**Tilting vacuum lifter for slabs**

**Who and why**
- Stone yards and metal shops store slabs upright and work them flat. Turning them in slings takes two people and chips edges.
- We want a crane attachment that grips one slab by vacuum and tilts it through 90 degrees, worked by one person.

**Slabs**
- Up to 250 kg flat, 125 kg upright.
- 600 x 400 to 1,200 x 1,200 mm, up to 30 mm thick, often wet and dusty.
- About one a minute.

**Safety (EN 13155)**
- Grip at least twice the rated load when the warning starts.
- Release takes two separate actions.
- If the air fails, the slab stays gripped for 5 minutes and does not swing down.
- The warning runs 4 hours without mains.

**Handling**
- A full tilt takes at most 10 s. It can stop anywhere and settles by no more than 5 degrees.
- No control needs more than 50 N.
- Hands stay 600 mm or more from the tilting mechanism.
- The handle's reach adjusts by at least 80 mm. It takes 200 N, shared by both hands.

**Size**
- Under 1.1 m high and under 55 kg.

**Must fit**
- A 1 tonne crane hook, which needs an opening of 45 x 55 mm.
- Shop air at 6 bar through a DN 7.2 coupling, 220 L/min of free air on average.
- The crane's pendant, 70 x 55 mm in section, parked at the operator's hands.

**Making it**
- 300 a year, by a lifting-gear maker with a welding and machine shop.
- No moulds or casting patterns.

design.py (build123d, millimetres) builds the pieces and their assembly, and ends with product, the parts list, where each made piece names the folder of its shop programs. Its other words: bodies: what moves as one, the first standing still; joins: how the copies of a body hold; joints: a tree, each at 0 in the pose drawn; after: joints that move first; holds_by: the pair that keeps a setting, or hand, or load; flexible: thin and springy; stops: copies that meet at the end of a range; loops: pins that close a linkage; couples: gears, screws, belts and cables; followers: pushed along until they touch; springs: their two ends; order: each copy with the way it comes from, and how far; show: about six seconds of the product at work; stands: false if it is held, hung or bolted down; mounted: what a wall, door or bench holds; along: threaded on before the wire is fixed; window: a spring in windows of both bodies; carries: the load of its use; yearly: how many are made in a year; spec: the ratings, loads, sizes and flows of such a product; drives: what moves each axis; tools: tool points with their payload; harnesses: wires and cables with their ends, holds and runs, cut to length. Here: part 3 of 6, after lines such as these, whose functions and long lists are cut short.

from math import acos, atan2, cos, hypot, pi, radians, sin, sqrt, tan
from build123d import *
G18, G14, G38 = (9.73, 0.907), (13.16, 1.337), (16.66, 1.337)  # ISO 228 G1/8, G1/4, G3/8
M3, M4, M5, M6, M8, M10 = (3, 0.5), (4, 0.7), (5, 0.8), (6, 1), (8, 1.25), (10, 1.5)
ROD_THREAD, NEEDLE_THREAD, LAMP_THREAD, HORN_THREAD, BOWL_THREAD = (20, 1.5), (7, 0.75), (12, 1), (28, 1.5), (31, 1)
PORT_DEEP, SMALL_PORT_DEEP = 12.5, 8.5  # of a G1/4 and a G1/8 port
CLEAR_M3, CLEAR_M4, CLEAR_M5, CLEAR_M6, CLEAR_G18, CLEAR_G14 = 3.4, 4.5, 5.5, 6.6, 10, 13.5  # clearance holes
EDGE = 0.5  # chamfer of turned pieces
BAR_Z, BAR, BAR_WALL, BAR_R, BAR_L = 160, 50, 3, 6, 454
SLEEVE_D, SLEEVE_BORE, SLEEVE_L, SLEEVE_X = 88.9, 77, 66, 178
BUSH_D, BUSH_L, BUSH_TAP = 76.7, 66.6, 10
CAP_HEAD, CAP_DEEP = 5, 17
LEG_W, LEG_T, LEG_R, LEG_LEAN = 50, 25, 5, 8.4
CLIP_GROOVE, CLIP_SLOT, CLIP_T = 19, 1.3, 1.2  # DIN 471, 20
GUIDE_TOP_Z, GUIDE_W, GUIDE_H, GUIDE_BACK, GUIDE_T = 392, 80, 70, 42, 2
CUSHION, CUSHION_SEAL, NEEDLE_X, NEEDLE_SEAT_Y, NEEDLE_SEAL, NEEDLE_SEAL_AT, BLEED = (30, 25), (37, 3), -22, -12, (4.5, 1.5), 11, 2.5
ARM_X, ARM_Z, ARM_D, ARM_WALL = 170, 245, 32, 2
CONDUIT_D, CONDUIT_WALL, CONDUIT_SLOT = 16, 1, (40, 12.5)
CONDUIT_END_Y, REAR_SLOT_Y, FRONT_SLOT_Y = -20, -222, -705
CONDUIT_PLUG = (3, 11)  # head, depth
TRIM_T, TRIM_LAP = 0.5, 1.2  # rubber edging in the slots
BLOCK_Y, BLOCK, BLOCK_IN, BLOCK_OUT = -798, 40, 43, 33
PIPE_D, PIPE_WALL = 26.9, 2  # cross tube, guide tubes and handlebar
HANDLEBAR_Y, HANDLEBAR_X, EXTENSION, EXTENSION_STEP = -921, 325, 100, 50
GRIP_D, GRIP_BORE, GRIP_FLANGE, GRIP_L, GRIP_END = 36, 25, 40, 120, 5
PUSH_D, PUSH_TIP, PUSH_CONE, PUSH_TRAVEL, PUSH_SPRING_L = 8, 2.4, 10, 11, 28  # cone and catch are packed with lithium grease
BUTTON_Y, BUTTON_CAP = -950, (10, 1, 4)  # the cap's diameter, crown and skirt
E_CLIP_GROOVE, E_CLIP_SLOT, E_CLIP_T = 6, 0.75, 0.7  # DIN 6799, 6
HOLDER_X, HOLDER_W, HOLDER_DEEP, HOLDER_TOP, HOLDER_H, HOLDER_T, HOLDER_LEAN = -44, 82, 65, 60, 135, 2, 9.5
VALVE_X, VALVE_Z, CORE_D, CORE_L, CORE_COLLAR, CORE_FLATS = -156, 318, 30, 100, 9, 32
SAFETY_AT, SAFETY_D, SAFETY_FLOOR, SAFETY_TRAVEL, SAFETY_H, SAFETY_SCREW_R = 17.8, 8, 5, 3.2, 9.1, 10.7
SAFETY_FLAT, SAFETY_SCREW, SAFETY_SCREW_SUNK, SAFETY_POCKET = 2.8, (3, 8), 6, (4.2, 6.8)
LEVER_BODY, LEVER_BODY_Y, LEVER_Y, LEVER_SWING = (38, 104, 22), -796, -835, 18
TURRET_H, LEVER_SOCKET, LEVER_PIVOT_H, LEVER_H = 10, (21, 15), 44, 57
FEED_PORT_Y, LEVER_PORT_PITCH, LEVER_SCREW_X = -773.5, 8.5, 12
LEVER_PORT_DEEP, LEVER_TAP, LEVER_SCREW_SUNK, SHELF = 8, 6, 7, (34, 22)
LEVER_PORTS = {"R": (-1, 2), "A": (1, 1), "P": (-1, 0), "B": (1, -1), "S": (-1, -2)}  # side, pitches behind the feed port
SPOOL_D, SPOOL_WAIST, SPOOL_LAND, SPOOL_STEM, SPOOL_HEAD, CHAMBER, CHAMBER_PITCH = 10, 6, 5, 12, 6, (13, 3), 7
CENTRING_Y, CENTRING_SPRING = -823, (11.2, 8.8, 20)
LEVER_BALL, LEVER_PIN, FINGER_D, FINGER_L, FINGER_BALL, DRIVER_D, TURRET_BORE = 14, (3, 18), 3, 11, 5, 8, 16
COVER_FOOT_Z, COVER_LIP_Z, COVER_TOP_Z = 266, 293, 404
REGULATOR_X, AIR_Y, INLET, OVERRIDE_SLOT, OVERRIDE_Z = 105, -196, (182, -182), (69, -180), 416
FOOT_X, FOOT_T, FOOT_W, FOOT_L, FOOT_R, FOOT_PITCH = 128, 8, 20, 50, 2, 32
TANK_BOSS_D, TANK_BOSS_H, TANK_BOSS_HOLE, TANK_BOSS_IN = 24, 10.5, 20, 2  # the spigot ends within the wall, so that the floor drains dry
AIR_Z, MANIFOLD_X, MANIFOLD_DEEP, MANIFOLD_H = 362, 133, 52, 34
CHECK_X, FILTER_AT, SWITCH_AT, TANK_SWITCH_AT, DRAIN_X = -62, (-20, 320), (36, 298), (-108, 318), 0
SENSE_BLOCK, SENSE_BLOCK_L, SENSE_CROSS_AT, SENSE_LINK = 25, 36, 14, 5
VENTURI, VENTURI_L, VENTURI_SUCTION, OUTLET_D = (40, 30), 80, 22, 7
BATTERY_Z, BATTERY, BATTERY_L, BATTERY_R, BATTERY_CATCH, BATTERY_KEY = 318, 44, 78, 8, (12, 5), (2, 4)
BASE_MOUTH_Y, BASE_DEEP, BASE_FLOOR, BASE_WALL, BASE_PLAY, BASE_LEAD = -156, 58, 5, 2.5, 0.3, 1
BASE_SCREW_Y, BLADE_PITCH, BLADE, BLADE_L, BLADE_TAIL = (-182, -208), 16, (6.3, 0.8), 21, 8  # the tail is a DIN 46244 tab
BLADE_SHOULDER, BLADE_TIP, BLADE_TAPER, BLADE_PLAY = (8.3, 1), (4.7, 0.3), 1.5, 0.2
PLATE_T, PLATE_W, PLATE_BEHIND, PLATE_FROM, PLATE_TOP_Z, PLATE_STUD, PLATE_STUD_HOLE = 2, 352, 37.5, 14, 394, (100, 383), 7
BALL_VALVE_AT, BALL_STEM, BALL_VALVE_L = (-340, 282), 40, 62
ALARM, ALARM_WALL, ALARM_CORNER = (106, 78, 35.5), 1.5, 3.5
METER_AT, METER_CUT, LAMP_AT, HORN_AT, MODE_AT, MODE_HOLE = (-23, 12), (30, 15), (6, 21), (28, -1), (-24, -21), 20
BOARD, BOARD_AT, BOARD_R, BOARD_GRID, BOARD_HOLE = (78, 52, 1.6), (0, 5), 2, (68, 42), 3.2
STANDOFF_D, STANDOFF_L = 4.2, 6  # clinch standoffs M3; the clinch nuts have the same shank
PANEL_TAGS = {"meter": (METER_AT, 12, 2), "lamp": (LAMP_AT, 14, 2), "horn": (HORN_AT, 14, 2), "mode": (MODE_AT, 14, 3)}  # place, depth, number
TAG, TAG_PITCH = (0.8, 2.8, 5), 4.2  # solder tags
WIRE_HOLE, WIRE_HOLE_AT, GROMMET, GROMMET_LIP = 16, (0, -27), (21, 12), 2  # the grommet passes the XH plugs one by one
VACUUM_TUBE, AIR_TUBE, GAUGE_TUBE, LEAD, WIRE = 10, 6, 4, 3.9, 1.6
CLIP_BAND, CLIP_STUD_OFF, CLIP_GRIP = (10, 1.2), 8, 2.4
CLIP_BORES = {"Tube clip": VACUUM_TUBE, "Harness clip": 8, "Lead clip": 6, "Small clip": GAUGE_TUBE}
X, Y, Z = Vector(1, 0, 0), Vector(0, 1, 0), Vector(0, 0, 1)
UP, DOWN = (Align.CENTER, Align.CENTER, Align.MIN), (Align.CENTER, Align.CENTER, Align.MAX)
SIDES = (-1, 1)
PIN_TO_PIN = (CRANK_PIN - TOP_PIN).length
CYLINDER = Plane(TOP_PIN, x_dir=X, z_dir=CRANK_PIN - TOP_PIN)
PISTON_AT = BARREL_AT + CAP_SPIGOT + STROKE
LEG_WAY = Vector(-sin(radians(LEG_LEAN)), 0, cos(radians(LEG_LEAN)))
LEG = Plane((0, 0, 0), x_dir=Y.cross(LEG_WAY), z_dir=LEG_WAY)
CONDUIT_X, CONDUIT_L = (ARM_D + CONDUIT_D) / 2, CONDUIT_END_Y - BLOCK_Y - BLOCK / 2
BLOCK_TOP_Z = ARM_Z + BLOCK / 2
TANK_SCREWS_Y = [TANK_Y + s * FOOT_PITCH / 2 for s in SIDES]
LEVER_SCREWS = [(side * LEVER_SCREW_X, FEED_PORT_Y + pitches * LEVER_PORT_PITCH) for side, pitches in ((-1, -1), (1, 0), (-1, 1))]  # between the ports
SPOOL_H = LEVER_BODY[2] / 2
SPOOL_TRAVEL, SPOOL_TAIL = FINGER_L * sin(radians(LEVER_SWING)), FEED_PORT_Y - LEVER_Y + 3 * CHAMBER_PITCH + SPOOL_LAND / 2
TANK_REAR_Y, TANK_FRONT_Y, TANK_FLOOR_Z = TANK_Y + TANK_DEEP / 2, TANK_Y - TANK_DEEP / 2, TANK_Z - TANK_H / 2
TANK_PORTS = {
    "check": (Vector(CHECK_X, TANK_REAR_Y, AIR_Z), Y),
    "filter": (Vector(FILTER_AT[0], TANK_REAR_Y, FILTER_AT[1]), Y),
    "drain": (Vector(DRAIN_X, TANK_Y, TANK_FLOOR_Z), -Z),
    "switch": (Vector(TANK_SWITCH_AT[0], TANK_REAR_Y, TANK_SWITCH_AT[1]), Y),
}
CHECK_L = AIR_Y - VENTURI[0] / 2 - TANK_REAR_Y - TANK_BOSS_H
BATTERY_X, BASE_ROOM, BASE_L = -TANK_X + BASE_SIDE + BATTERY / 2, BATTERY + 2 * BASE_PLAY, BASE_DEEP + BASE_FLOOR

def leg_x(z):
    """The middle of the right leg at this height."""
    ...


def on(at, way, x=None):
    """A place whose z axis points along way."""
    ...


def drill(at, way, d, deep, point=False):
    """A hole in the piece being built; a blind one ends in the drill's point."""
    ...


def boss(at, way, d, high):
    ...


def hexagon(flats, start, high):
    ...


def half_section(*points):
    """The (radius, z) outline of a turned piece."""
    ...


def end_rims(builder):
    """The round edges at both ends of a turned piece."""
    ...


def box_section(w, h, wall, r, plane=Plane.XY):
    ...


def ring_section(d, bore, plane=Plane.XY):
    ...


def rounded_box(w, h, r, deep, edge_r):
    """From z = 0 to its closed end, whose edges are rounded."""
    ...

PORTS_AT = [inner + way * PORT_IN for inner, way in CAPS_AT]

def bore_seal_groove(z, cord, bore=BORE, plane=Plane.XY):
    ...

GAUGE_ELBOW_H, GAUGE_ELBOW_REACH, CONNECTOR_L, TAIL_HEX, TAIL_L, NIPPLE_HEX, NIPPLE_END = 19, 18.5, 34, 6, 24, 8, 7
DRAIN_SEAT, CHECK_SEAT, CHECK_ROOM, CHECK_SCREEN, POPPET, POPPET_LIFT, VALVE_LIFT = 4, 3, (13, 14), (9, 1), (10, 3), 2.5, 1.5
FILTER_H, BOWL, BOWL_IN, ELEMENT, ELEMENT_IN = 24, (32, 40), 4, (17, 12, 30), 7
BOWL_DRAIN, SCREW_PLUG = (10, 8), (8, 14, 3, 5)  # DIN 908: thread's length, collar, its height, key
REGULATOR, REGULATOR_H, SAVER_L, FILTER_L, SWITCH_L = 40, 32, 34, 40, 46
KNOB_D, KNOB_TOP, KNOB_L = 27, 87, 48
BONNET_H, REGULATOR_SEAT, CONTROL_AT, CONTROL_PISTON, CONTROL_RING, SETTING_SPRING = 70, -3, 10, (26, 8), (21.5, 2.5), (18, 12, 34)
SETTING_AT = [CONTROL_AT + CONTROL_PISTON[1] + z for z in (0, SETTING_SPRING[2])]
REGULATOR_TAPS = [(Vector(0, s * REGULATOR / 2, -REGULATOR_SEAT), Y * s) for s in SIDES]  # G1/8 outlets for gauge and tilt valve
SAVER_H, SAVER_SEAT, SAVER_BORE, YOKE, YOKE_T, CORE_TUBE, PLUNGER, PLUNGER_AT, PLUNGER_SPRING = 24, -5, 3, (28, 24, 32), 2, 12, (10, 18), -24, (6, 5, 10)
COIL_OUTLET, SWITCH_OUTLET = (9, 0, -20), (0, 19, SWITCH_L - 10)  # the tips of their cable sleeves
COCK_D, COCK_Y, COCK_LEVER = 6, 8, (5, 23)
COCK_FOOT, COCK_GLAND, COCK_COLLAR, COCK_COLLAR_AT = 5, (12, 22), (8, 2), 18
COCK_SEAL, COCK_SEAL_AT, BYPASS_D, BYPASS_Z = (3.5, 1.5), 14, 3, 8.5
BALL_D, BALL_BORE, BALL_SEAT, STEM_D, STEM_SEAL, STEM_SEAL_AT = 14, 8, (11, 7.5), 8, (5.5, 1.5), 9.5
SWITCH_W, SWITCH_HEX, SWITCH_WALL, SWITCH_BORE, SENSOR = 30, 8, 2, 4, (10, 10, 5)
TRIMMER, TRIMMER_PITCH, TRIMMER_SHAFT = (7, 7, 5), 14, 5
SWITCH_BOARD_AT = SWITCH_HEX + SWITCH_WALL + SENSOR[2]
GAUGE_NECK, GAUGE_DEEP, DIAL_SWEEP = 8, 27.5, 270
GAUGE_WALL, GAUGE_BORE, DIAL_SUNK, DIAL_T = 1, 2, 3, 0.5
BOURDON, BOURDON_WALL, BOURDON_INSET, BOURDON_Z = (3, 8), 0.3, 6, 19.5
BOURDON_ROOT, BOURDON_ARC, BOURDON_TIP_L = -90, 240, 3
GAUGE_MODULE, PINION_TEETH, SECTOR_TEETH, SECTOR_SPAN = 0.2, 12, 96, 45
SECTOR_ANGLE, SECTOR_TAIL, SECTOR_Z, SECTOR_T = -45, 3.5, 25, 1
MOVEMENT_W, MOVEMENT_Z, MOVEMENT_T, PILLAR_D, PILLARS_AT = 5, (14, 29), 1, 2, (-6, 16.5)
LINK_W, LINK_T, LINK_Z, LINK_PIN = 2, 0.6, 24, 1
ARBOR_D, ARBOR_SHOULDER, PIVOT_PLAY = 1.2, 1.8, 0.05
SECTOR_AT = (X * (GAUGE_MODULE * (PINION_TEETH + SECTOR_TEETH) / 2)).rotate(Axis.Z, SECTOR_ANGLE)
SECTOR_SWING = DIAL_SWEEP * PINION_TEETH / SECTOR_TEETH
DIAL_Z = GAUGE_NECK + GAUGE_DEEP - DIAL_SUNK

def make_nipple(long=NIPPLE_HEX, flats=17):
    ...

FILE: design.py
def make_check_valve():
    """Air leaves the tank along z, through a screen that keeps dirt off the seat; the poppet keeps it from coming back."""
    with BuildPart() as valve:
        add(make_nipple(CHECK_L, 19))
        drill((0, 0, CHECK_SEAT), Z, *CHECK_ROOM)
        drill((0, 0, -NIPPLE_END), Z, *CHECK_SCREEN)
    return valve.part


def make_check_poppet():
    d, high = POPPET
    with BuildPart() as poppet:
        with BuildSketch():
            Circle(d / 2)
            for turn in (0, 90):
                SlotOverall(CHECK_ROOM[0] - 0.2, 1.5, rotation=turn)  # guide wings
        extrude(amount=high)
        Cylinder(3.75, 2 * high, align=UP)  # centres the spring
    return poppet.part


def make_air_plug():
    stem = COVER_TOP_Z + 3 - AIR_Z - MANIFOLD_H / 2
    with BuildPart() as plug:
        hexagon(16, 0, stem)
        Cylinder(G14[0] / 2, 9, align=DOWN)
        revolve(half_section(*[(r, stem + z) for r, z in ((0, 0), (6, 0), (6, 9), (4.8, 10), (4.8, 13), (6, 14), (6, 16), (5, 17), (5, 24), (4.2, 25), (0, 25))]), Axis.Z)
        Hole(3.6)
    return plug.part


def make_silencer():
    with BuildPart() as silencer:
        Cylinder(G14[0] / 2, 8, align=DOWN)
        Cylinder(10, 44, align=UP)
        drill((0, 0, -8), Z, 8, 48)
        with Locations((0, 0, 24)), PolarLocations(7, 6):
            Box(8, 1.5, 28, mode=Mode.SUBTRACT)
    return silencer.part


# ---------------------------------------------------------------- Bought: valves and instruments


def side_ports(long):
    """G1/4 ports at both ends of a body that lies along x; the air comes in at +x."""
    for s in SIDES:
        drill((s * long / 2, 0, 0), X * -s, G14[0], 10)


def bowl_seat(high):
    """Under a body of this height, with the passage down from its inlet."""
    drill((0, 0, -high / 2), Z, BOWL_THREAD[0], BOWL_IN)
    drill((ELEMENT[0] / 2 + 3, 0, 0), -Z, 5, high)


def make_regulator():
    """The air goes down into the bowl and up through the element. The spring holds the poppet open until the outlets' pressure lifts the piston."""
    with BuildPart() as regulator:
        Box(REGULATOR, REGULATOR, REGULATOR_H)
        fillet(regulator.edges().filter_by(Axis.Z), 5)
        Cylinder(17, 36, align=UP)  # bonnet
        Cylinder(KNOB_D / 2 - 2.1, BONNET_H, align=UP)
        side_ports(REGULATOR)
        drill((0, 0, REGULATOR_SEAT), -Z, 12, 10)
        bowl_seat(REGULATOR_H)
        drill((0, 0, -REGULATOR_H / 2), Z, ELEMENT[0] - 0.08, ELEMENT_IN)  # a push fit
        for at, out in REGULATOR_TAPS:
            drill(at, -out, G18[0], SMALL_PORT_DEEP)
            drill(at, -out, 4.5, REGULATOR / 2)
        drill((0, 0, REGULATOR_SEAT), Z, 6, BONNET_H)
        drill((0, 0, -REGULATOR_SEAT), -X, 5, 12)
        drill((0, 0, CONTROL_AT), Z, CONTROL_PISTON[0], 2 * CONTROL_PISTON[1])
        drill((0, 0, CONTROL_AT - 1), Z, SETTING_SPRING[0] + 1, BONNET_H - CONTROL_AT - 7)
        drill((0, 0, BONNET_H), -Z, M8[0], 8)
        drill((0, 0, 30), Y, 1.5, REGULATOR)  # breather
    return regulator.part


def make_regulator_piston():
    (d, high), cord, poppet = CONTROL_PISTON, CONTROL_RING[1], REGULATOR_SEAT - VALVE_LIFT
    with BuildPart() as piston:
        boss((0, 0, CONTROL_AT), Z, d - 0.1, high)
        bore_seal_groove(CONTROL_AT + high / 2, cord, d)
        boss((0, 0, poppet), Z, 3, CONTROL_AT - poppet)
        boss((0, 0, poppet), -Z, 9, 3)
    return piston.part


def make_regulator_knob():
    with BuildPart() as knob:
        boss((0, 0, KNOB_TOP), -Z, KNOB_D, KNOB_L)
        fillet(knob.edges().group_by(Axis.Z)[-1], 2)
        drill((0, 0, KNOB_TOP - 6), -Z, KNOB_D - 4, KNOB_L)
        boss((0, 0, SETTING_AT[1]), Z, M8[0], KNOB_TOP - SETTING_AT[1])
        boss((0, 0, SETTING_AT[1]), Z, SETTING_SPRING[0], 3)  # spring plate
    return knob.part


def make_air_saver():
    """Body and core tube. The coil draws the plunger up to the core, and its head onto the seat."""
    with BuildPart() as saver:
        Box(SAVER_L, 30, SAVER_H)
        fillet(saver.edges().filter_by(Axis.Z), 2)
        Cylinder(CORE_TUBE / 2, SAVER_H / 2 + YOKE[2], align=DOWN)
        boss(COCK_AT, Z, *COCK_GLAND)
        side_ports(SAVER_L)
        drill(COCK_AT, Z, COCK_D, COCK_GLAND[1])
        drill(COCK_AT + Z * COCK_COLLAR_AT, Z, *COCK_COLLAR)
        drill(COCK_AT + Z * (BYPASS_D / 2), -Y, BYPASS_D, COCK_Y)  # the bypass: from the inlet, through the cock, to the outlet
        drill(COCK_AT + Z * BYPASS_Z, -X, BYPASS_D, 2 * COCK_AT.X + BYPASS_D)
        drill((-COCK_AT.X, 0, 0), (0, COCK_Y, BYPASS_Z), BYPASS_D + 0.5, hypot(COCK_Y, BYPASS_Z))
        drill((9, 0, -2), -X - Z, 3.5, 8)
        drill((0, 0, SAVER_SEAT), -Z, PLUNGER[0], 6)
        drill((0, 0, 0), -Z, SAVER_BORE, -PLUNGER_AT)
        drill((2, 0, 0), -X, 4, SAVER_L)
        drill((0, 0, PLUNGER_AT + VALVE_LIFT), -Z, PLUNGER[0], PLUNGER[1] + VALVE_LIFT)
    return saver.part


def make_override_cock():
    """A quarter turn brings its cross hole onto the bypass, and the venturi runs whatever the coil does."""
    lever = OVERRIDE_Z - AIR_Z
    with BuildPart() as cock:
        boss((0, 0, COCK_FOOT), Z, COCK_D - 0.03, lever + 4 - COCK_FOOT)
        boss((0, 0, COCK_COLLAR_AT), Z, *(size - 0.1 for size in COCK_COLLAR))
        boss((0, 0, lever), Y, *COCK_LEVER)
        bore_seal_groove(COCK_SEAL_AT, COCK_SEAL[1], COCK_D)
        drill((0, 0, 0), Z, BYPASS_D + 0.5, BYPASS_Z + 2)
        drill((0, 0, BYPASS_Z), Y, BYPASS_D, COCK_D)
    return cock.part

def make_saver_plunger():
    head = SAVER_SEAT - VALVE_LIFT
    with BuildPart() as plunger:
        boss((0, 0, PLUNGER_AT), -Z, PLUNGER[0] - 0.2, PLUNGER[1])
        drill((0, 0, PLUNGER_AT + VALVE_LIFT), -Z, PLUNGER_SPRING[0] + 0.3, PLUNGER_SPRING[2])
        boss((0, 0, head), -Z, SAVER_BORE - 0.2, head - PLUNGER_AT + PLUNGER[1])
        boss((0, 0, head), -Z, 2 * SAVER_BORE, 3)
    return plunger.part


def make_saver_yoke():
    w, deep, high = YOKE
    with BuildPart() as yoke:
        extrude(box_section(w, high, YOKE_T, 3, Plane.XZ), deep / 2, both=True)
        Hole(CORE_TUBE / 2)
        boss(COIL_OUTLET, Z, 5, 5)
    return yoke.part


def make_saver_coil():
    with BuildPart() as coil:
        extrude(ring_section(YOKE[1] - 1, CORE_TUBE), YOKE[2] / 2 - YOKE_T, both=True)
    return coil.part


def make_vacuum_filter():
    """The head. Air from the pad goes down into the bowl, and up through the element."""
    with BuildPart() as vacuum_filter:
        Box(FILTER_L, 34, FILTER_H)
        fillet(vacuum_filter.edges().filter_by(Axis.Z), 6)
        side_ports(FILTER_L)
        bowl_seat(FILTER_H)
        drill((0, 0, 0), -Z, 7, FILTER_H)
        drill((4, 0, 0), -X, 8, FILTER_L)
    return vacuum_filter.part


def make_filter_bowl():
    """Origin: the head's underside, into which it screws."""
    d, deep = BOWL
    with BuildPart() as bowl:
        Cylinder(d / 2, deep, align=DOWN)
        Cylinder(BOWL_THREAD[0] / 2, BOWL_IN, align=UP)
        drill((0, 0, 2 - deep), Z, d - 4, deep + BOWL_IN)
        fillet(bowl.edges().filter_by(GeomType.CIRCLE).group_by(Axis.Z)[1], 4)
        fillet(bowl.edges().group_by(Axis.Z)[0], 6)
    return bowl.part


def make_regulator_bowl():
    with BuildPart() as bowl:
        add(make_filter_bowl())
        boss((0, 0, -BOWL[1]), -Z, *BOWL_DRAIN)
        drill((0, 0, -BOWL[1]), -Z, DRAIN_SEAT, BOWL_DRAIN[1])
    return bowl.part


def make_filter_element():
    """A cup of porous plastic."""
    d, bore, long = ELEMENT
    with BuildPart() as element:
        Cylinder(d / 2, long, align=DOWN)
        drill((0, 0, 0), -Z, bore, long - (d - bore) / 2)
    return element.part


def make_vacuum_switch():
    inside = SWITCH_W - 2 * SWITCH_WALL
    with BuildPart() as switch:
        hexagon(17, 0, SWITCH_HEX)
        Cylinder(G14[0] / 2, 8, align=DOWN)
        with BuildSketch(Plane.XY.offset(SWITCH_HEX)):
            RectangleRounded(SWITCH_W, SWITCH_W, SWITCH_WALL + 1)
        extrude(amount=SWITCH_L - SWITCH_HEX)
        boss(SWITCH_OUTLET, -Y, 6, 5)
        with BuildSketch(Plane.XY.offset(SWITCH_HEX + SWITCH_WALL)):
            RectangleRounded(inside, inside, 1)
        extrude(amount=SWITCH_L - SWITCH_HEX - 2 * SWITCH_WALL, mode=Mode.SUBTRACT)
        drill(SWITCH_OUTLET, -Y, LEAD, SWITCH_W / 2)
        drill((0, 0, SWITCH_BOARD_AT), -Z, SWITCH_BORE, SWITCH_L)
        for s in SIDES:
            drill((s * TRIMMER_PITCH / 2, 0, SWITCH_L), -Z, TRIMMER_SHAFT, SWITCH_WALL)
    return switch.part


def make_switch_sensor():
    """Origin: the floor of the case. Its snout leads the vacuum to the silicon diaphragm."""
    with BuildPart() as sensor:
        Box(*SENSOR, align=UP)
        Cylinder(SWITCH_BORE / 2, SENSOR[2], align=DOWN)
        drill((0, 0, SENSOR[2] / 2), -Z, SWITCH_BORE / 2, 2 * SENSOR[2])
    return sensor.part


def make_small_board(side, r, t):
    with BuildPart() as board:
        with BuildSketch():
            RectangleRounded(side, side, r)
        extrude(amount=t)
    return board.part


def make_switch_trimmer():
    """One for each set point; its slotted shaft ends in the lid."""
    long = SWITCH_L - SWITCH_BOARD_AT - BOARD[2]
    with BuildPart() as trimmer:
        Box(*TRIMMER, align=UP)
        Cylinder(TRIMMER_SHAFT / 2, long, align=UP)
        with Locations((0, 0, long)):
            Box(1, TRIMMER_SHAFT, 3, mode=Mode.SUBTRACT)
    return trimmer.part


def make_ball_valve():
    """The stem points to +x."""
    with BuildPart() as valve:
        hexagon(20, 0, 8)
        hexagon(22, BALL_VALVE_L - 9, 9)
        Cylinder(9.8, BALL_VALVE_L, align=UP)
        Cylinder(G14[0] / 2, 12, align=DOWN)
        boss((0, 0, BALL_STEM), X, 12, 12)
        drill((0, 0, BALL_VALVE_L), -Z, G14[0], 9)
        drill((0, 0, BALL_STEM), X, STEM_D, 20)
        with Locations((0, 0, BALL_STEM)):
            Cylinder(BALL_D / 2 + 0.25, BALL_SEAT[0], mode=Mode.SUBTRACT)
            Cylinder(BALL_SEAT[0] / 2, 2 * BALL_SEAT[1], mode=Mode.SUBTRACT)
        Hole(BALL_BORE / 2)
    return valve.part


def make_ball_seat():
    """Origin: middle of the ball."""
    with BuildPart() as seat:
        extrude(ring_section(BALL_SEAT[0], BALL_BORE), BALL_SEAT[1])
        Sphere(BALL_D / 2, mode=Mode.SUBTRACT)
    return seat.part


def make_ball_valve_handle():
    """Origin: middle of the ball; the handle lies along the flow."""
    with BuildPart() as handle:
        with BuildSketch(Plane.YZ.offset(12.9)):
            RectangleRounded(13, 26, 3)
        extrude(amount=14)
        fillet(handle.edges().group_by(Axis.X)[-1], 1.5)
        boss((0, 0, 0), X, STEM_D - 0.1, BALL_D)
        with Locations(on((0, 0, 0), X, Y)):
            Sphere(BALL_D / 2)
        bore_seal_groove(STEM_SEAL_AT, STEM_SEAL[1], STEM_D, Plane.YZ)
        drill((0, 0, -BALL_D / 2), Z, BALL_BORE, BALL_D)
    return handle.part


def lever_port(name):
    """The mouth of a G1/8 port, from the middle of the valve's underside, and the way out."""
    side, pitches = LEVER_PORTS[name]
    return Vector(side * LEVER_BODY[0] / 2, FEED_PORT_Y + pitches * LEVER_PORT_PITCH - LEVER_BODY_Y, SPOOL_H), X * side


def make_lever_valve():
    """Origin: middle of the underside. Each port opens into a chamber round the spool."""
    w, long, high = LEVER_BODY
    turret, ends = LEVER_Y - LEVER_BODY_Y, (-SPOOL_HEAD - SPOOL_TRAVEL, SPOOL_TAIL + SPOOL_TRAVEL)
    with BuildPart() as valve:
        Box(w, long, high, align=UP)
        chamfer(valve.edges().filter_by(Axis.Z), 1.5)
        for seam in (long / 2 - 5, turret + 17):
            extrude(box_section(w + 2, high + 2, 1.4, 1.5, Plane((0, seam, high / 2), x_dir=X, z_dir=Y)), 0.6, mode=Mode.SUBTRACT)  # end covers
        boss((0, turret, high), Z, 24, TURRET_H)
        with BuildSketch(Plane((0, turret, high + TURRET_H))):
            RegularPolygon(14, 6, major_radius=False)
        extrude(amount=-7)
        for x, y in LEVER_SCREWS:
            with Locations((x, y - LEVER_BODY_Y, high)):
                CounterBoreHole(CLEAR_M4 / 2, 3.75, LEVER_SCREW_SUNK)
        drill((0, turret + ends[0], SPOOL_H), Y, SPOOL_D, ends[1] - ends[0])
        drill((0, turret + ends[1], SPOOL_H), Y, 1.5, long)  # breather
        drill((0, CENTRING_Y - LEVER_BODY_Y, SPOOL_H), Y, CENTRING_SPRING[0] + 0.4, CENTRING_SPRING[2])
        drill((0, turret, SPOOL_H), Z, TURRET_BORE, high + TURRET_H)
        for name, (_, pitches) in LEVER_PORTS.items():
            (at, out), chamber = lever_port(name), Vector(0, FEED_PORT_Y + pitches * CHAMBER_PITCH - LEVER_BODY_Y, SPOOL_H)
            drill(at, -out, G18[0], LEVER_PORT_DEEP)
            drill(chamber - Y * (CHAMBER[1] / 2), Y, *CHAMBER)
            with Locations(chamber + out * (w / 4)):
                Box(LEVER_PORT_DEEP, CHAMBER[1], CHAMBER[1], mode=Mode.SUBTRACT)
    return valve.part


def make_spool():
    """Origin: under the post that the lever's finger drives; z runs rearward, y downward. At rest its middle land shuts P, and A and B are vented."""
    feed, post = FEED_PORT_Y - LEVER_Y, LEVER_PIVOT_H - FINGER_L - SPOOL_H + 2
    waists = [(CENTRING_Y - LEVER_Y, CENTRING_SPRING[2]), *[(feed + s * SPOOL_LAND / 2, s * SPOOL_STEM) for s in SIDES]]
    with BuildPart() as spool:
        boss((0, 0, -SPOOL_HEAD), Z, SPOOL_D - 0.03, SPOOL_HEAD + SPOOL_TAIL)
        for start, long in waists:
            extrude(ring_section(SPOOL_D, SPOOL_WAIST, Plane.XY.offset(start)), long, mode=Mode.SUBTRACT)
        boss((0, 0, 0), -Y, DRIVER_D, post)
        drill((0, -post, 0), Y, FINGER_BALL + 0.1, FINGER_BALL + 1)
    return spool.part


def make_lever_socket():
    """Origin: the lever's pivot."""
    foot = LEVER_BODY[2] + TURRET_H - LEVER_PIVOT_H
    with BuildPart() as socket:
        boss((0, 0, foot), Z, *LEVER_SOCKET)
        fillet(socket.edges().group_by(Axis.Z)[-1], 2)
        drill((0, 0, foot), Z, TURRET_BORE, -foot - 4)
        Sphere(LEVER_BALL / 2 + 0.05, mode=Mode.SUBTRACT)
        drill((-LEVER_PIN[1] / 2, 0, 0), X, *LEVER_PIN)
    return socket.part


def make_tilt_lever():
    """Origin: the pivot. The finger below it moves the spool."""
    foot, waist = (5, 5), (5.8, 16)
    with BuildPart() as lever:
        with BuildSketch(Plane.XZ) as knob:
            with BuildLine():
                Polyline(waist, (9.8, LEVER_H), (0, LEVER_H), (0, foot[1]), foot)
                ThreePointArc(foot, (8, 10), waist)
            make_face()
            fillet(knob.vertices().sort_by(Axis.X)[-1], 3)
        revolve(axis=Axis.Z)
        Sphere(LEVER_BALL / 2)
        Cylinder(FINGER_D / 2, FINGER_L, align=DOWN)
        with Locations((0, 0, -FINGER_L)):
            Sphere(FINGER_BALL / 2)
        drill((-LEVER_BALL, 0, 0), X, LEVER_PIN[0] + 0.05, 2 * LEVER_BALL)
    return lever.part


def make_gauge_case(d, thread):
    with BuildPart() as case:
        boss((0, 0, GAUGE_NECK), Z, d, GAUGE_DEEP)
        fillet(case.edges().filter_by(GeomType.CIRCLE), 0.8)
        Box(14, 14, GAUGE_NECK, align=UP)
        Cylinder(thread[0] / 2, 10, align=DOWN)
        drill((0, 0, DIAL_Z), Z, d - 4, DIAL_SUNK)
        drill((0, 0, DIAL_Z), -Z, d - 6, GAUGE_WALL)  # the dial's ledge
        drill((0, 0, GAUGE_NECK + GAUGE_WALL), Z, d - 2 * GAUGE_WALL, DIAL_Z - GAUGE_NECK - 2 * GAUGE_WALL)
        Hole(GAUGE_BORE / 2)
    return case.part


def along_bourdon(d, share):
    """On the tube's middle line, from its root (0) clockwise to its end (1); z runs on along it, x outward."""
    return Rot(0, 0, BOURDON_ROOT - share * BOURDON_ARC) * on((d / 2 - BOURDON_INSET, 0, BOURDON_Z), -Y, X)


def sector_at_rest(way):
    """way: 1 if the pointer rises anticlockwise."""
    return Pos(SECTOR_AT) * Rot(0, 0, way * SECTOR_SWING / 2)


def link_ends(d, way):
    """At the sector's tail and at the tube's tip."""
    ends = (sector_at_rest(way) * Pos(SECTOR_TAIL, 0), along_bourdon(d, 1) * Pos(0, 0, BOURDON_TIP_L / 2))
    return [Vector(end.position.X, end.position.Y, LINK_Z) for end in ends]


def make_gauge_movement(d):
    """The socket, which leads the air to the tube's root, and the two plates in which pinion and sector turn."""
    floor, root = GAUGE_NECK + GAUGE_WALL, along_bourdon(d, 0)
    post = (root * Pos(0, 0, -MOVEMENT_W / 2)).position
    reach, way = Vector(post.X, post.Y), SECTOR_AT.normalized()
    with BuildPart() as movement:
        with BuildSketch(Plane.XY.offset(floor)):
            SlotCenterPoint(reach / 2, reach, MOVEMENT_W + 3)
        extrude(amount=MOVEMENT_Z[0] - floor)
        with Locations(reach + Z * floor):
            Box(MOVEMENT_W, MOVEMENT_W, LINK_Z - floor, align=UP)
        with BuildSketch(*[Plane.XY.offset(z) for z in MOVEMENT_Z]):
            SlotCenterPoint(way * (sum(PILLARS_AT) / 2), way * PILLARS_AT[1], MOVEMENT_W)
            with Locations((0, 0), SECTOR_AT):
                Circle((ARBOR_D + PIVOT_PLAY) / 2, mode=Mode.SUBTRACT)
        extrude(amount=MOVEMENT_T)
        for at in PILLARS_AT:
            boss(way * at + Z * MOVEMENT_Z[0], Z, PILLAR_D, MOVEMENT_Z[1] - MOVEMENT_Z[0])
        gallery = Z * ((floor + MOVEMENT_Z[0]) / 2)
        drill(gallery + Z * (GAUGE_BORE / 2), -Z, GAUGE_BORE, MOVEMENT_Z[0])
        drill(gallery, reach, GAUGE_BORE - 0.5, reach.length)
        drill(post + Z * (GAUGE_BORE / 2), -Z, GAUGE_BORE, BOURDON_Z - gallery.Z + GAUGE_BORE)
        drill(post, root.position - post, GAUGE_BORE - 0.5, MOVEMENT_W)
    return movement.part


def make_gauge_tube(d):
    """A flattened Bourdon tube: pressure uncoils it, vacuum coils it further."""
    with BuildPart() as tube:
        with BuildSketch(Plane(along_bourdon(d, 0))):
            SlotOverall(*BOURDON[::-1], rotation=90)
            offset(amount=-BOURDON_WALL, mode=Mode.SUBTRACT)
        revolve(axis=-Axis.Z, revolution_arc=BOURDON_ARC)
    return tube.part


def make_gauge_tip():
    """Shuts the tube's free end and takes the link."""
    with BuildPart() as tip:
        Box(*BOURDON, BOURDON_TIP_L, align=UP)
        drill((0, 0, BOURDON_TIP_L / 2), Y, LINK_PIN + PIVOT_PLAY, BOURDON[1])
    return tip.part


def make_gauge_link(d, way):
    tail, tip = link_ends(d, way)
    with BuildPart() as link:
        with BuildSketch(Plane((tail + tip) / 2, x_dir=tip - tail)):
            SlotCenterToCenter((tip - tail).length, LINK_W)
        extrude(amount=LINK_T)
        boss(tail, Z, LINK_PIN, SECTOR_Z + SECTOR_T - LINK_Z)
        boss(tip, -Z, LINK_PIN, BOURDON[1] / 2)
    return link.part


def gauge_teeth(teeth, count, middle=0):
    """So many neighbouring teeth of a wheel, about the direction middle; the involute is taken as two straights"""
    m, pitch = GAUGE_MODULE, 360 / teeth
    r, half, lean = m * teeth / 2, 0.22 * pi * m, m * tan(radians(20))
    flank = [(r - 1.5 * m, half + lean * (teeth > PINION_TEETH)), (r, half), (r + m, half - lean)]
    with BuildSketch() as outline:
        with PolarLocations(0, count, middle - pitch * (count - 1) / 2, pitch * count):
            Polygon(*[(x, -y) for x, y in flank], *flank[::-1], align=None)
    return outline.sketch


def gauge_arbor(top):
    """Its shoulders lie between the movement's plates."""
    boss((0, 0, MOVEMENT_Z[0]), Z, ARBOR_D, top - MOVEMENT_Z[0])
    boss((0, 0, MOVEMENT_Z[0] + MOVEMENT_T), Z, ARBOR_SHOULDER, MOVEMENT_Z[1] - MOVEMENT_Z[0] - MOVEMENT_T - PIVOT_PLAY)


def make_gauge_sector():
    """Origin: under its arbor, at half swing; the tail points to +x."""
    facing, root = SECTOR_ANGLE + 180, GAUGE_MODULE * (SECTOR_TEETH / 2 - 1.25)
    with BuildPart() as sector:
        with BuildSketch(Plane.XY.offset(SECTOR_Z)):
            with BuildLine():
                rim = CenterArc((0, 0), root, facing - SECTOR_SPAN / 2, SECTOR_SPAN)
                Polyline(rim @ 1, (0, 0), rim @ 0)
            make_face()
            add(gauge_teeth(SECTOR_TEETH, SECTOR_TEETH * SECTOR_SPAN // 360 - 1, facing))
            SlotCenterPoint((SECTOR_TAIL / 2, 0), (SECTOR_TAIL, 0), LINK_W + 0.4)
            with Locations((SECTOR_TAIL, 0)):
                Circle((LINK_PIN + PIVOT_PLAY) / 2, mode=Mode.SUBTRACT)
        extrude(amount=SECTOR_T)
        gauge_arbor(MOVEMENT_Z[1] + MOVEMENT_T)
    return sector.part


def make_gauge_window(d):
    with BuildPart() as window:
        boss((0, 0, GAUGE_NECK + GAUGE_DEEP), -Z, d - 4, 1)
    return window.part


def make_gauge_dial(d):
    with BuildPart() as dial:
        with BuildSketch():
            Circle(d / 2 - 2)
            Circle(ARBOR_D / 2 + 0.25, mode=Mode.SUBTRACT)
            with PolarLocations(d * 0.37, 21, -45, DIAL_SWEEP, endpoint=True):
                Rectangle(d * 0.07, 0.6, mode=Mode.SUBTRACT)
        extrude(amount=DIAL_T)
    return dial.part


def make_gauge_pointer(d):
    """With its arbor and pinion."""
    hand = DIAL_Z + DIAL_T + 0.3
    with BuildPart() as pointer:
        gauge_arbor(hand)
        with BuildSketch(Plane.XY.offset(SECTOR_Z + SECTOR_T / 2)):
            Circle(GAUGE_MODULE * (PINION_TEETH / 2 - 1.25))
            add(gauge_teeth(PINION_TEETH, PINION_TEETH, 180 / PINION_TEETH))
        extrude(amount=SECTOR_T, both=True)
        with BuildSketch(Plane.XY.offset(hand)):
            Circle(d * 0.05)
            Polygon((-d * 0.12, -1.2), (d * 0.36, -0.3), (d * 0.36, 0.3), (-d * 0.12, 1.2), align=None)
        extrude(amount=0.8)
    return pointer.part


def make_grip():
    """Origin: the handlebar's end."""
    r, flange, mouth, bore = GRIP_D / 2, GRIP_FLANGE / 2, GRIP_END - GRIP_L, GRIP_BORE / 2
    with BuildPart() as grip:
        revolve(half_section((0, 0), (bore, 0), (bore, mouth), (flange - 1, mouth), (flange, mouth + 1), (flange, mouth + 4), (r, mouth + 8), (r, GRIP_END), (0, GRIP_END)), Axis.Z)
        fillet(grip.edges().filter_by(GeomType.CIRCLE).group_by(Axis.Z)[-1], 5)
    return grip.part


def make_button_cap():
    """Origin: the push rod's end."""
    d, crown, skirt = BUTTON_CAP
    with BuildPart() as cap:
        boss((0, 0, -crown), Z, d, crown + skirt)
        fillet(cap.edges().group_by(Axis.Z)[0], 1.5)
        drill((0, 0, 0), Z, PUSH_D - 0.3, skirt)
    return cap.part


def make_p_clip(d):
    """Origin: under the line, which runs along y; the stud is at +x."""
    (wide, t), stud = CLIP_BAND, d / 2 + CLIP_STUD_OFF
    with BuildPart() as clip:
        with BuildSketch(Plane.XZ):
            Rectangle(stud + wide / 2, CLIP_GRIP, align=(Align.MIN, Align.MIN))
            with Locations((0, d / 2 + t)):
                Circle(d / 2 + t)
                Circle(d / 2, mode=Mode.SUBTRACT)
        extrude(amount=wide / 2, both=True)
        fillet(clip.edges().filter_by(Axis.Z).group_by(Axis.X)[-1], 0.4 * wide)
        drill((stud, 0, 0), Z, 4.4, CLIP_GRIP)
    return clip.part


def make_bar_cap():
    inside = BAR - 2 * BAR_WALL
    with BuildPart() as cap:
        with BuildSketch():
            RectangleRounded(BAR, BAR, BAR_R)
        extrude(amount=CAP_HEAD)
        fillet(cap.edges().group_by(Axis.Z)[-1], 2.5)
        extrude(box_section(inside - 2.4, inside - 2.4, 1.6, 2), -CAP_DEEP)
        for k in range(1, 5):
            extrude(box_section(inside, inside, 1.5, BAR_R - BAR_WALL, Plane.XY.offset(-4 * k)), 0.9)  # ribs, drawn as the tube bends them back
    return cap.part


def make_conduit_plug():
    (head, deep), inside = CONDUIT_PLUG, CONDUIT_D - 2 * CONDUIT_WALL
    with BuildPart() as plug:
        Cylinder(CONDUIT_D / 2 - 0.1, head, align=UP)
        fillet(plug.edges().group_by(Axis.Z)[-1], 1.2)
        extrude(ring_section(inside - 2.4, inside - 4.8), -deep)
        for k in range(1, 5):
            extrude(ring_section(inside + 0.4, inside - 3, Plane.XY.offset(-2.4 * k)), 0.9)  # ribs, which the tube bends back
    return plug.part


def make_slot_grommet():
    """A length of U-section edging, laid round a conduit's slot. Origin: on the conduit's axis, under the slot's middle."""
    long, wide = CONDUIT_SLOT
    with BuildPart() as wall:
        extrude(ring_section(CONDUIT_D, CONDUIT_D - 2 * CONDUIT_WALL, Plane.YZ), long, both=True)
        with BuildSketch():
            SlotOverall(long, wide)
        extrude(amount=CONDUIT_D, mode=Mode.SUBTRACT)
    with BuildPart() as trim:
        extrude(ring_section(CONDUIT_D + 2 * TRIM_T, CONDUIT_D - 2 * (CONDUIT_WALL + TRIM_T), Plane.YZ), long, both=True)
        with BuildSketch(Plane.XY.offset(2 * CONDUIT_WALL)):
            SlotOverall(long + 2 * TRIM_LAP, wide + 2 * TRIM_LAP)
            SlotOverall(long - 2 * TRIM_T, wide - 2 * TRIM_T, mode=Mode.SUBTRACT)
        extrude(amount=CONDUIT_D, mode=Mode.INTERSECT)
        add(wall.part, mode=Mode.SUBTRACT)
    return trim.part


# ---------------------------------------------------------------- Bought: electrics (origin on the panel's front)

# Inside the battery: three 18650 cells in series; heights are from its inner end
PACK_WALL, PACK_LID, PACK_BOARD_AT, PACK_BOARD_T, CONTACT_T = 1.5, 6, 9, 1, 0.4
CELL, CELL_PITCH, CELLS_AT, CELL_STRIP, CELL_HOLDER_T, CELL_HOLDERS_AT = (18.2, 65), 19, 10.5, (7, 0.2), 8, (14, 62)
PACK_INSIDE, PACK_INSIDE_R, CELLS_TOP = BATTERY - 2 * PACK_WALL, BATTERY_R - PACK_WALL, CELLS_AT + CELL[1]
CELLS_MIDDLE = Y * (-CELL_PITCH / sqrt(3) / 4)
CELLS = [CELLS_MIDDLE + spot.position for spot in PolarLocations(CELL_PITCH / sqrt(3), 3, 90).local_locations]
TONGUE, TONGUE_SLIT, TONGUE_ROOM, THUMB_PAD = (24, 69), 1, 2.5, (8, 1.5)  # the catches' spring tongues: root and tip
HORN_RINGS = (14, 24)  # grooves in the horn's face
HORN_ROOM, HORN_DISC, HORN_DISC_AT, HORN_BOARD_AT = 23, (25, 0.4), -4, -12.5


def barbs(half, wide, z):
    """Two snap wings on the y sides, whose shoulders lie at z and look to +z."""
    with BuildSketch(Plane.YZ) as wings:
        Polygon((-half - 0.7, z), (-half + 0.5, z - 4), (half - 0.5, z - 4), (half + 0.7, z), align=None)
    extrude(wings.sketch, wide / 2, both=True)


def tags(name):
    _, deep, count = PANEL_TAGS[name]
    with Locations((0, 0, -deep)), GridLocations(TAG_PITCH, 0, count, 1):
        Box(*TAG, align=DOWN)


def battery_shell(keep):
    """Origin: the inner end. The case lies below the seam, the lid above it."""
    with BuildPart() as shell:
        add(rounded_box(BATTERY, BATTERY, BATTERY_R, BATTERY_L, 2 * PACK_WALL))
        fillet(shell.edges().group_by(Axis.Z)[0], 2 * PACK_WALL)
        with BuildSketch(Plane.XY.offset(PACK_WALL)):
            RectangleRounded(PACK_INSIDE, PACK_INSIDE, PACK_INSIDE_R)
        extrude(amount=BATTERY_L - 2 * PACK_WALL, mode=Mode.SUBTRACT)
        split(bisect_by=Plane.XY.offset(BATTERY_L - PACK_LID), keep=keep)
    return shell.part


def make_battery():
    """Squeezing the two thumb pads draws the barbs out of the base's windows. The rib on one side keys it."""
    (catch_w, catch_in), (root, tip) = BATTERY_CATCH, TONGUE
    with BuildPart() as battery:
        add(battery_shell(Keep.BOTTOM))
        barbs(BASE_ROOM / 2 + 0.1, catch_w, BASE_DEEP - catch_in)
        with Locations(((BATTERY + BATTERY_KEY[0]) / 2, 0, BASE_DEEP)):
            Box(*BATTERY_KEY, BASE_DEEP - 2 * PACK_WALL, align=DOWN)
        with Locations((0, 0, tip)):
            Box(catch_w, BATTERY + 2 * THUMB_PAD[1], THUMB_PAD[0], align=DOWN)
        with BuildSketch(Plane.XZ):
            with Locations((0, root)):
                Rectangle(catch_w + 2 * TONGUE_SLIT, tip - root + TONGUE_SLIT, align=(Align.CENTER, Align.MIN))
                Rectangle(catch_w, tip - root, align=(Align.CENTER, Align.MIN), mode=Mode.SUBTRACT)
        extrude(amount=BATTERY, both=True, mode=Mode.SUBTRACT)
        with Locations((0, 0, PACK_WALL)):
            Box(catch_w, PACK_INSIDE, BATTERY_L, align=UP, mode=Mode.SUBTRACT)
        with GridLocations(BLADE_PITCH, 0, 2, 1):
            Box(BLADE[0] + 0.4, BLADE[1] + 0.4, PACK_WALL, align=UP, mode=Mode.SUBTRACT)
        chamfer([edge for slit in battery.faces().sort_by(Axis.Z)[0].inner_wires() for edge in slit.edges()], PACK_WALL / 2)  # leads the blades in
    return battery.part


def make_battery_lid():
    return battery_shell(Keep.TOP)


def make_battery_cell():
    with BuildPart() as cell:
        Cylinder(CELL[0] / 2, CELL[1], align=UP)
        fillet(end_rims(cell), EDGE)
    return cell.part


def make_cell_holder():
    with BuildPart() as holder:
        with BuildSketch():
            RectangleRounded(PACK_INSIDE, PACK_INSIDE, PACK_INSIDE_R)
            with Locations(*CELLS):
                Circle(CELL[0] / 2 - 0.02, mode=Mode.SUBTRACT)  # a push fit
            with Locations(CELLS_MIDDLE):
                Circle(WIRE / 2, mode=Mode.SUBTRACT)
            with GridLocations(0, PACK_INSIDE, 1, 2):
                Rectangle(BATTERY_CATCH[0] + 2 * TONGUE_SLIT, 2 * TONGUE_ROOM, mode=Mode.SUBTRACT)
        extrude(amount=CELL_HOLDER_T)
    return holder.part


def make_cell_link(start, end, wide=CELL_STRIP[0]):
    """Nickel strip, spot-welded to the cells' ends."""
    with BuildPart() as link:
        with BuildSketch():
            SlotCenterToCenter((end - start).length, wide)
        extrude(amount=CELL_STRIP[1])
    return link.part


def make_cell_lead():
    """From the last cell's far end, down between the cells to the board."""
    with BuildPart() as lead:
        add(make_cell_link(CELLS[2], CELLS_MIDDLE, WIRE + 0.4))
        boss(((CELLS_MIDDLE - CELLS[2]).length / 2, 0, 0), -Z, WIRE, CELLS_TOP - PACK_BOARD_AT - PACK_BOARD_T)
    return lead.part


def make_battery_contact():
    """A fork on the protection board, which takes one blade of the base."""
    with BuildPart() as contact:
        Box(BLADE[0], BLADE[1] + 2 * CONTACT_T, PACK_BOARD_AT - PACK_WALL, align=DOWN)
        with Locations((0, 0, -CONTACT_T)):
            Box(*BLADE, PACK_BOARD_AT, align=DOWN, mode=Mode.SUBTRACT)
    return contact.part


def make_contact_blade():
    """Origin: in the floor of the base, in which its shoulder takes the battery's push."""
    tip = BLADE_L - BLADE_TAIL - BASE_FLOOR
    with BuildPart() as blade:
        for z, section in ((tip - BLADE_L, BLADE), (tip - BLADE_TAPER, BLADE), (tip, BLADE_TIP)):
            with BuildSketch(Plane.XY.offset(z)):
                Rectangle(*section)
        loft(ruled=True)
        Box(BLADE_SHOULDER[0], BLADE[1], BLADE_SHOULDER[1], align=DOWN)
    return blade.part


def make_battery_meter():
    with BuildPart() as meter:
        Box(METER_CUT[0] + 3, METER_CUT[1] + 3, 1.5, align=UP)
        Box(*METER_CUT, 12, align=DOWN)
        barbs(METER_CUT[1] / 2, 8, -ALARM_WALL)
        tags("meter")
    return meter.part


def make_mode_switch():
    with BuildPart() as switch:
        Cylinder(11.5, 2, align=UP)
        with Locations(Location((0, 0, 0.5), (8, 0, 0))):
            Cylinder(8.3, 4)  # rocker
        Cylinder(MODE_HOLE / 2, 14, align=DOWN)
        barbs(MODE_HOLE / 2, 4, -ALARM_WALL)
        tags("mode")
    return switch.part


def make_alarm_lamp():
    with BuildPart() as lamp:
        Cylinder(8, 4, align=UP)
        fillet(lamp.edges().group_by(Axis.Z)[-1], 3)
        Cylinder(LAMP_THREAD[0] / 2, 14, align=DOWN)
        tags("lamp")
    return lamp.part


def make_horn():
    with BuildPart() as horn:
        Cylinder(18.5, 4, align=UP)
        fillet(horn.edges().group_by(Axis.Z)[-1], 2)
        Cylinder(HORN_THREAD[0] / 2, 14, align=DOWN)
        drill((0, 0, 4), -Z, 4, 3)
        for d in HORN_RINGS:
            extrude(ring_section(d + 1.5, d - 1.5, Plane.XY.offset(4)), -EDGE, mode=Mode.SUBTRACT)
        drill((0, 0, HORN_BOARD_AT), Z, HORN_ROOM, 2.5 - HORN_BOARD_AT)  # sound chamber before the disc, driver behind it
        drill((0, 0, HORN_DISC_AT), Z, *HORN_DISC)
        drill((0, 0, HORN_BOARD_AT), Z, HORN_DISC[0], BOARD[2])
        tags("horn")
    return horn.part


def make_grommet():
    with BuildPart() as grommet:
        extrude(ring_section(*GROMMET, Plane.XY.offset(GROMMET_LIP)), -PLATE_T - 2 * GROMMET_LIP)
        extrude(ring_section(2 * WIRE_HOLE, WIRE_HOLE), -PLATE_T, mode=Mode.SUBTRACT)
    return grommet.part


# ---------------------------------------------------------------- Standard parts

# Screws and studs in metal that have no lock nut get thread-locker
CAP_HEADS = {4: (7, 4, 3), 6: (10, 6, 5), 10: (16, 10, 8)}  # ISO 4762: across, high, key
BUTTON_HEADS = {3: (5.7, 1.65, 2), 5: (9.5, 2.75, 3), 6: (10.5, 3.3, 4)}  # ISO 7380
SUNK_HEADS = {4: (8.96, 2.5), 8: (17.92, 5)}  # ISO 10642: across, key


def make_cap_screw(d, long):
    across, high, key = CAP_HEADS[d]
    with BuildPart() as screw:
        Cylinder(across / 2, high, align=UP)
        chamfer(screw.edges().group_by(Axis.Z)[-1], d / 12)
        Cylinder(d / 2, long, align=DOWN)
        with BuildSketch(Plane.XY.offset(high)):
            RegularPolygon(key / 2, 6, major_radius=False)
        extrude(amount=-0.55 * high, mode=Mode.SUBTRACT)
    return screw.part


def make_button_screw(d, long):
    across, high, key = BUTTON_HEADS[d]
    with BuildPart() as screw:
        with BuildSketch(Plane.XZ):
            with BuildLine():
                rim, crown = (across / 2, 0.15 * high), (across / 5, high)
                Polyline(crown, (0, high), (0, -long), (d / 2, -long), (d / 2, 0), (across / 2, 0), rim)
                RadiusArc(rim, crown, -0.45 * across)
            make_face()
        revolve(axis=Axis.Z)
        with BuildSketch(Plane.XY.offset(high)):
            RegularPolygon(key / 2, 6, major_radius=False)
        extrude(amount=-0.6 * high, mode=Mode.SUBTRACT)
    return screw.part


def make_sunk_screw(d, long):
    across, key = SUNK_HEADS[d]
    with BuildPart() as screw:
        revolve(half_section((0, -long), (d / 2, -long), (d / 2, (d - across) / 2), (across / 2, 0), (0, 0)), Axis.Z)
        with BuildSketch():
            RegularPolygon(key / 2, 6, major_radius=False)
        extrude(amount=-0.45 * d, mode=Mode.SUBTRACT)
    return screw.part


def make_set_screw(d, long):
    with BuildPart() as screw:
        Cylinder(d / 2, long, align=DOWN)
        chamfer(screw.edges().group_by(Axis.Z)[0], 0.12 * d)
        with BuildSketch():
            RegularPolygon(d / 4, 6, major_radius=False)
        extrude(amount=-0.7 * d, mode=Mode.SUBTRACT)
    return screw.part


def make_plain_pin(d, long):
    with BuildPart() as pin:
        Cylinder(d / 2, abs(long), align=UP if long > 0 else DOWN)
    return pin.part


def make_weld_stud(d, long):
    with BuildPart() as stud:
        Cylinder(d / 2, long, align=UP)
        Cylinder(d / 2 + 0.75, 1, align=UP)
    return stud.part


def make_nut(d, flats, high, collar=0):
    with BuildPart() as nut:
        hexagon(flats, 0, high)
        if collar:
            Cylinder(0.45 * flats, high + collar, align=UP)
        Hole(d / 2)
    return nut.part


def make_clinch_nut():
    with BuildPart() as nut:
        Cylinder(3.15, 1.5, align=UP)
        Cylinder(STANDOFF_D / 2, 0.9, align=DOWN)
        Hole(M3[0] / 2)
    return nut.part


def make_o_ring(bore, cord):
    with BuildPart() as ring:
        Torus((bore + cord) / 2, cord / 2)
    return ring.part


def make_circlip():
    inner = CLIP_GROOVE / 2
    with BuildPart() as clip:
        with BuildSketch():
            with Locations((0, 0.5)):
                Circle(inner + 2.1)
            with Locations((0, -inner - 1)):
                RectangleRounded(11.6, 5.5, 1.5)
            Circle(inner, mode=Mode.SUBTRACT)
            Rectangle(3.6, 2 * inner, align=(Align.CENTER, Align.MAX), mode=Mode.SUBTRACT)
            with Locations(*[(s * 3.8, -inner - 1.4) for s in SIDES]):
                Circle(1, mode=Mode.SUBTRACT)
        extrude(amount=CLIP_T)
    return clip.part


def make_e_clip():
    with BuildPart() as clip:
        with BuildSketch():
            Circle(6)
            Circle(3, mode=Mode.SUBTRACT)
            Rectangle(7, 5.3, align=(Align.MIN, Align.CENTER), mode=Mode.SUBTRACT)
        extrude(amount=E_CLIP_T)
    return clip.part


# ---------------------------------------------------------------- Places


def across(x, y=0, z=BAR_Z, way=1):
    """On an axis parallel to the cross bar."""
    return on((x, y, z), X * way, Y)

def in_arms(y, way=1):
    """On the axis of each arm."""
    return [on((s * ARM_X, y, ARM_Z), Y * way, X) for s in SIDES]


def on_arms(y, z, way):
    """Upright, z above each arm's axis."""
    return [on((s * ARM_X, y, ARM_Z + z), Z * way, X) for s in SIDES]


def on_tank(port, x=None, out=0):
    at, way = TANK_PORTS[port]
    return on(at + way * (TANK_BOSS_H + out), way, x)


def clip_bore(copy):
    return CLIP_BORES[copy.split("-")[0]]


def grid(place, size, z=0):
    return [place * Pos(0, 0, z) * spot for spot in GridLocations(*size, 2, 2).local_locations]


FLIP = Rot(180, 0, 0)
FLANGES = [across(s * SLEEVE_X + way * BUSH_L / 2, way=way) for s in SIDES for way in SIDES]
GUIDE = on((leg_x(GUIDE_TOP_Z), -LEG_T / 2, GUIDE_TOP_Z), LEG_WAY, LEG.x_dir)
PISTON = CYLINDER.location * Pos(0, 0, PISTON_AT)
NEEDLES = [CYLINDER.location * on((NEEDLE_X, NEEDLE_SEAT_Y, z), -Y) for z in PORTS_AT]
FORK = CYLINDER.location * Pos(0, 0, PIN_TO_PIN) * FLIP
CONDUIT_SLOTS = [on((s * (ARM_X + out * CONDUIT_X), y, ARM_Z), Z * way, Y)
                 for y, out, way in ((REAR_SLOT_Y, -1, 1), (REAR_SLOT_Y, 1, 1), (FRONT_SLOT_Y, 1, 1), (FRONT_SLOT_Y, -1, -1)) for s in SIDES]
HOLDER = Location((HOLDER_X, HANDLEBAR_Y, ARM_Z), (-HOLDER_LEAN, 0, 0)) * Pos(0, -(PIPE_D + HOLDER_DEEP) / 2, 0)
CORE = across(VALVE_X - CORE_L / 2, BLOCK_Y, VALVE_Z)
SAFETY = on((VALVE_X - CORE_L / 2 + SAFETY_AT, BLOCK_Y + SAFETY_FLOOR, VALVE_Z), Y, -X)
SAFETY_SPRING_L = SAFETY_TRAVEL + SAFETY_POCKET[1]
TANK_SCREWS = [on((s * FOOT_X, y, ARM_Z + ARM_D / 2), -Z, X) for y in TANK_SCREWS_Y for s in SIDES]
LEVER_VALVE = Pos(ARM_X, LEVER_BODY_Y, BLOCK_TOP_Z)
SPOOL_AT, CENTRING = (Vector(ARM_X, y, BLOCK_TOP_Z + SPOOL_H) for y in (LEVER_Y, CENTRING_Y))
LEVER_PIVOT = Vector(ARM_X, LEVER_Y, BLOCK_TOP_Z + LEVER_PIVOT_H)
CHECK_SPRING_AT, CHECK_SPRING_L = on_tank("check", out=CHECK_SEAT + POPPET[1]), CHECK_ROOM[1] - POPPET[1]
FILTER = on(on_tank("filter", out=NIPPLE_HEX + FILTER_L / 2).position, Z, Y)
JET = on((CHECK_X + VENTURI_SUCTION, AIR_Y, AIR_Z), -X, -Y)
SAVER_X = REGULATOR_X - REGULATOR / 2 - NIPPLE_HEX - SAVER_L / 2
REGULATOR_AT, SAVER = (Pos(x, AIR_Y, AIR_Z) for x in (REGULATOR_X, SAVER_X))
COCK_AT = Vector(OVERRIDE_SLOT[0] - SAVER_X, COCK_Y)
SENSOR_BLOCK = on((SWITCH_AT[0], TANK_REAR_Y, SWITCH_AT[1]), Y, X)
COCK = SAVER * Pos(COCK_AT)
SWITCHES = PAD_SWITCH, TANK_SWITCH = SENSOR_BLOCK * on((0, 0, SENSE_BLOCK_L), Z, -X), on_tank("switch", X)  # the pad switch's lead leaves upward
COIL_AT, SAVER_CORE = SAVER * Pos(0, 0, -(SAVER_H + YOKE[2]) / 2), SAVER * on((0, 0, PLUNGER_AT + VALVE_LIFT), -Z)
BATTERY_SEAT = on((BATTERY_X, BASE_MOUTH_Y, BATTERY_Z), Y, X)
PACK = BATTERY_SEAT * Pos(0, 0, -BASE_DEEP)
*CELL_LINKS, CELL_LEAD = [PACK * on((start + end) / 2 + Z * z, Z * way, end - start) for start, end, z, way in (
    (*CELLS[:2], CELLS_TOP, 1), (*CELLS[1:], CELLS_AT, -1), (CELLS[2], CELLS_MIDDLE, CELLS_TOP, 1))]
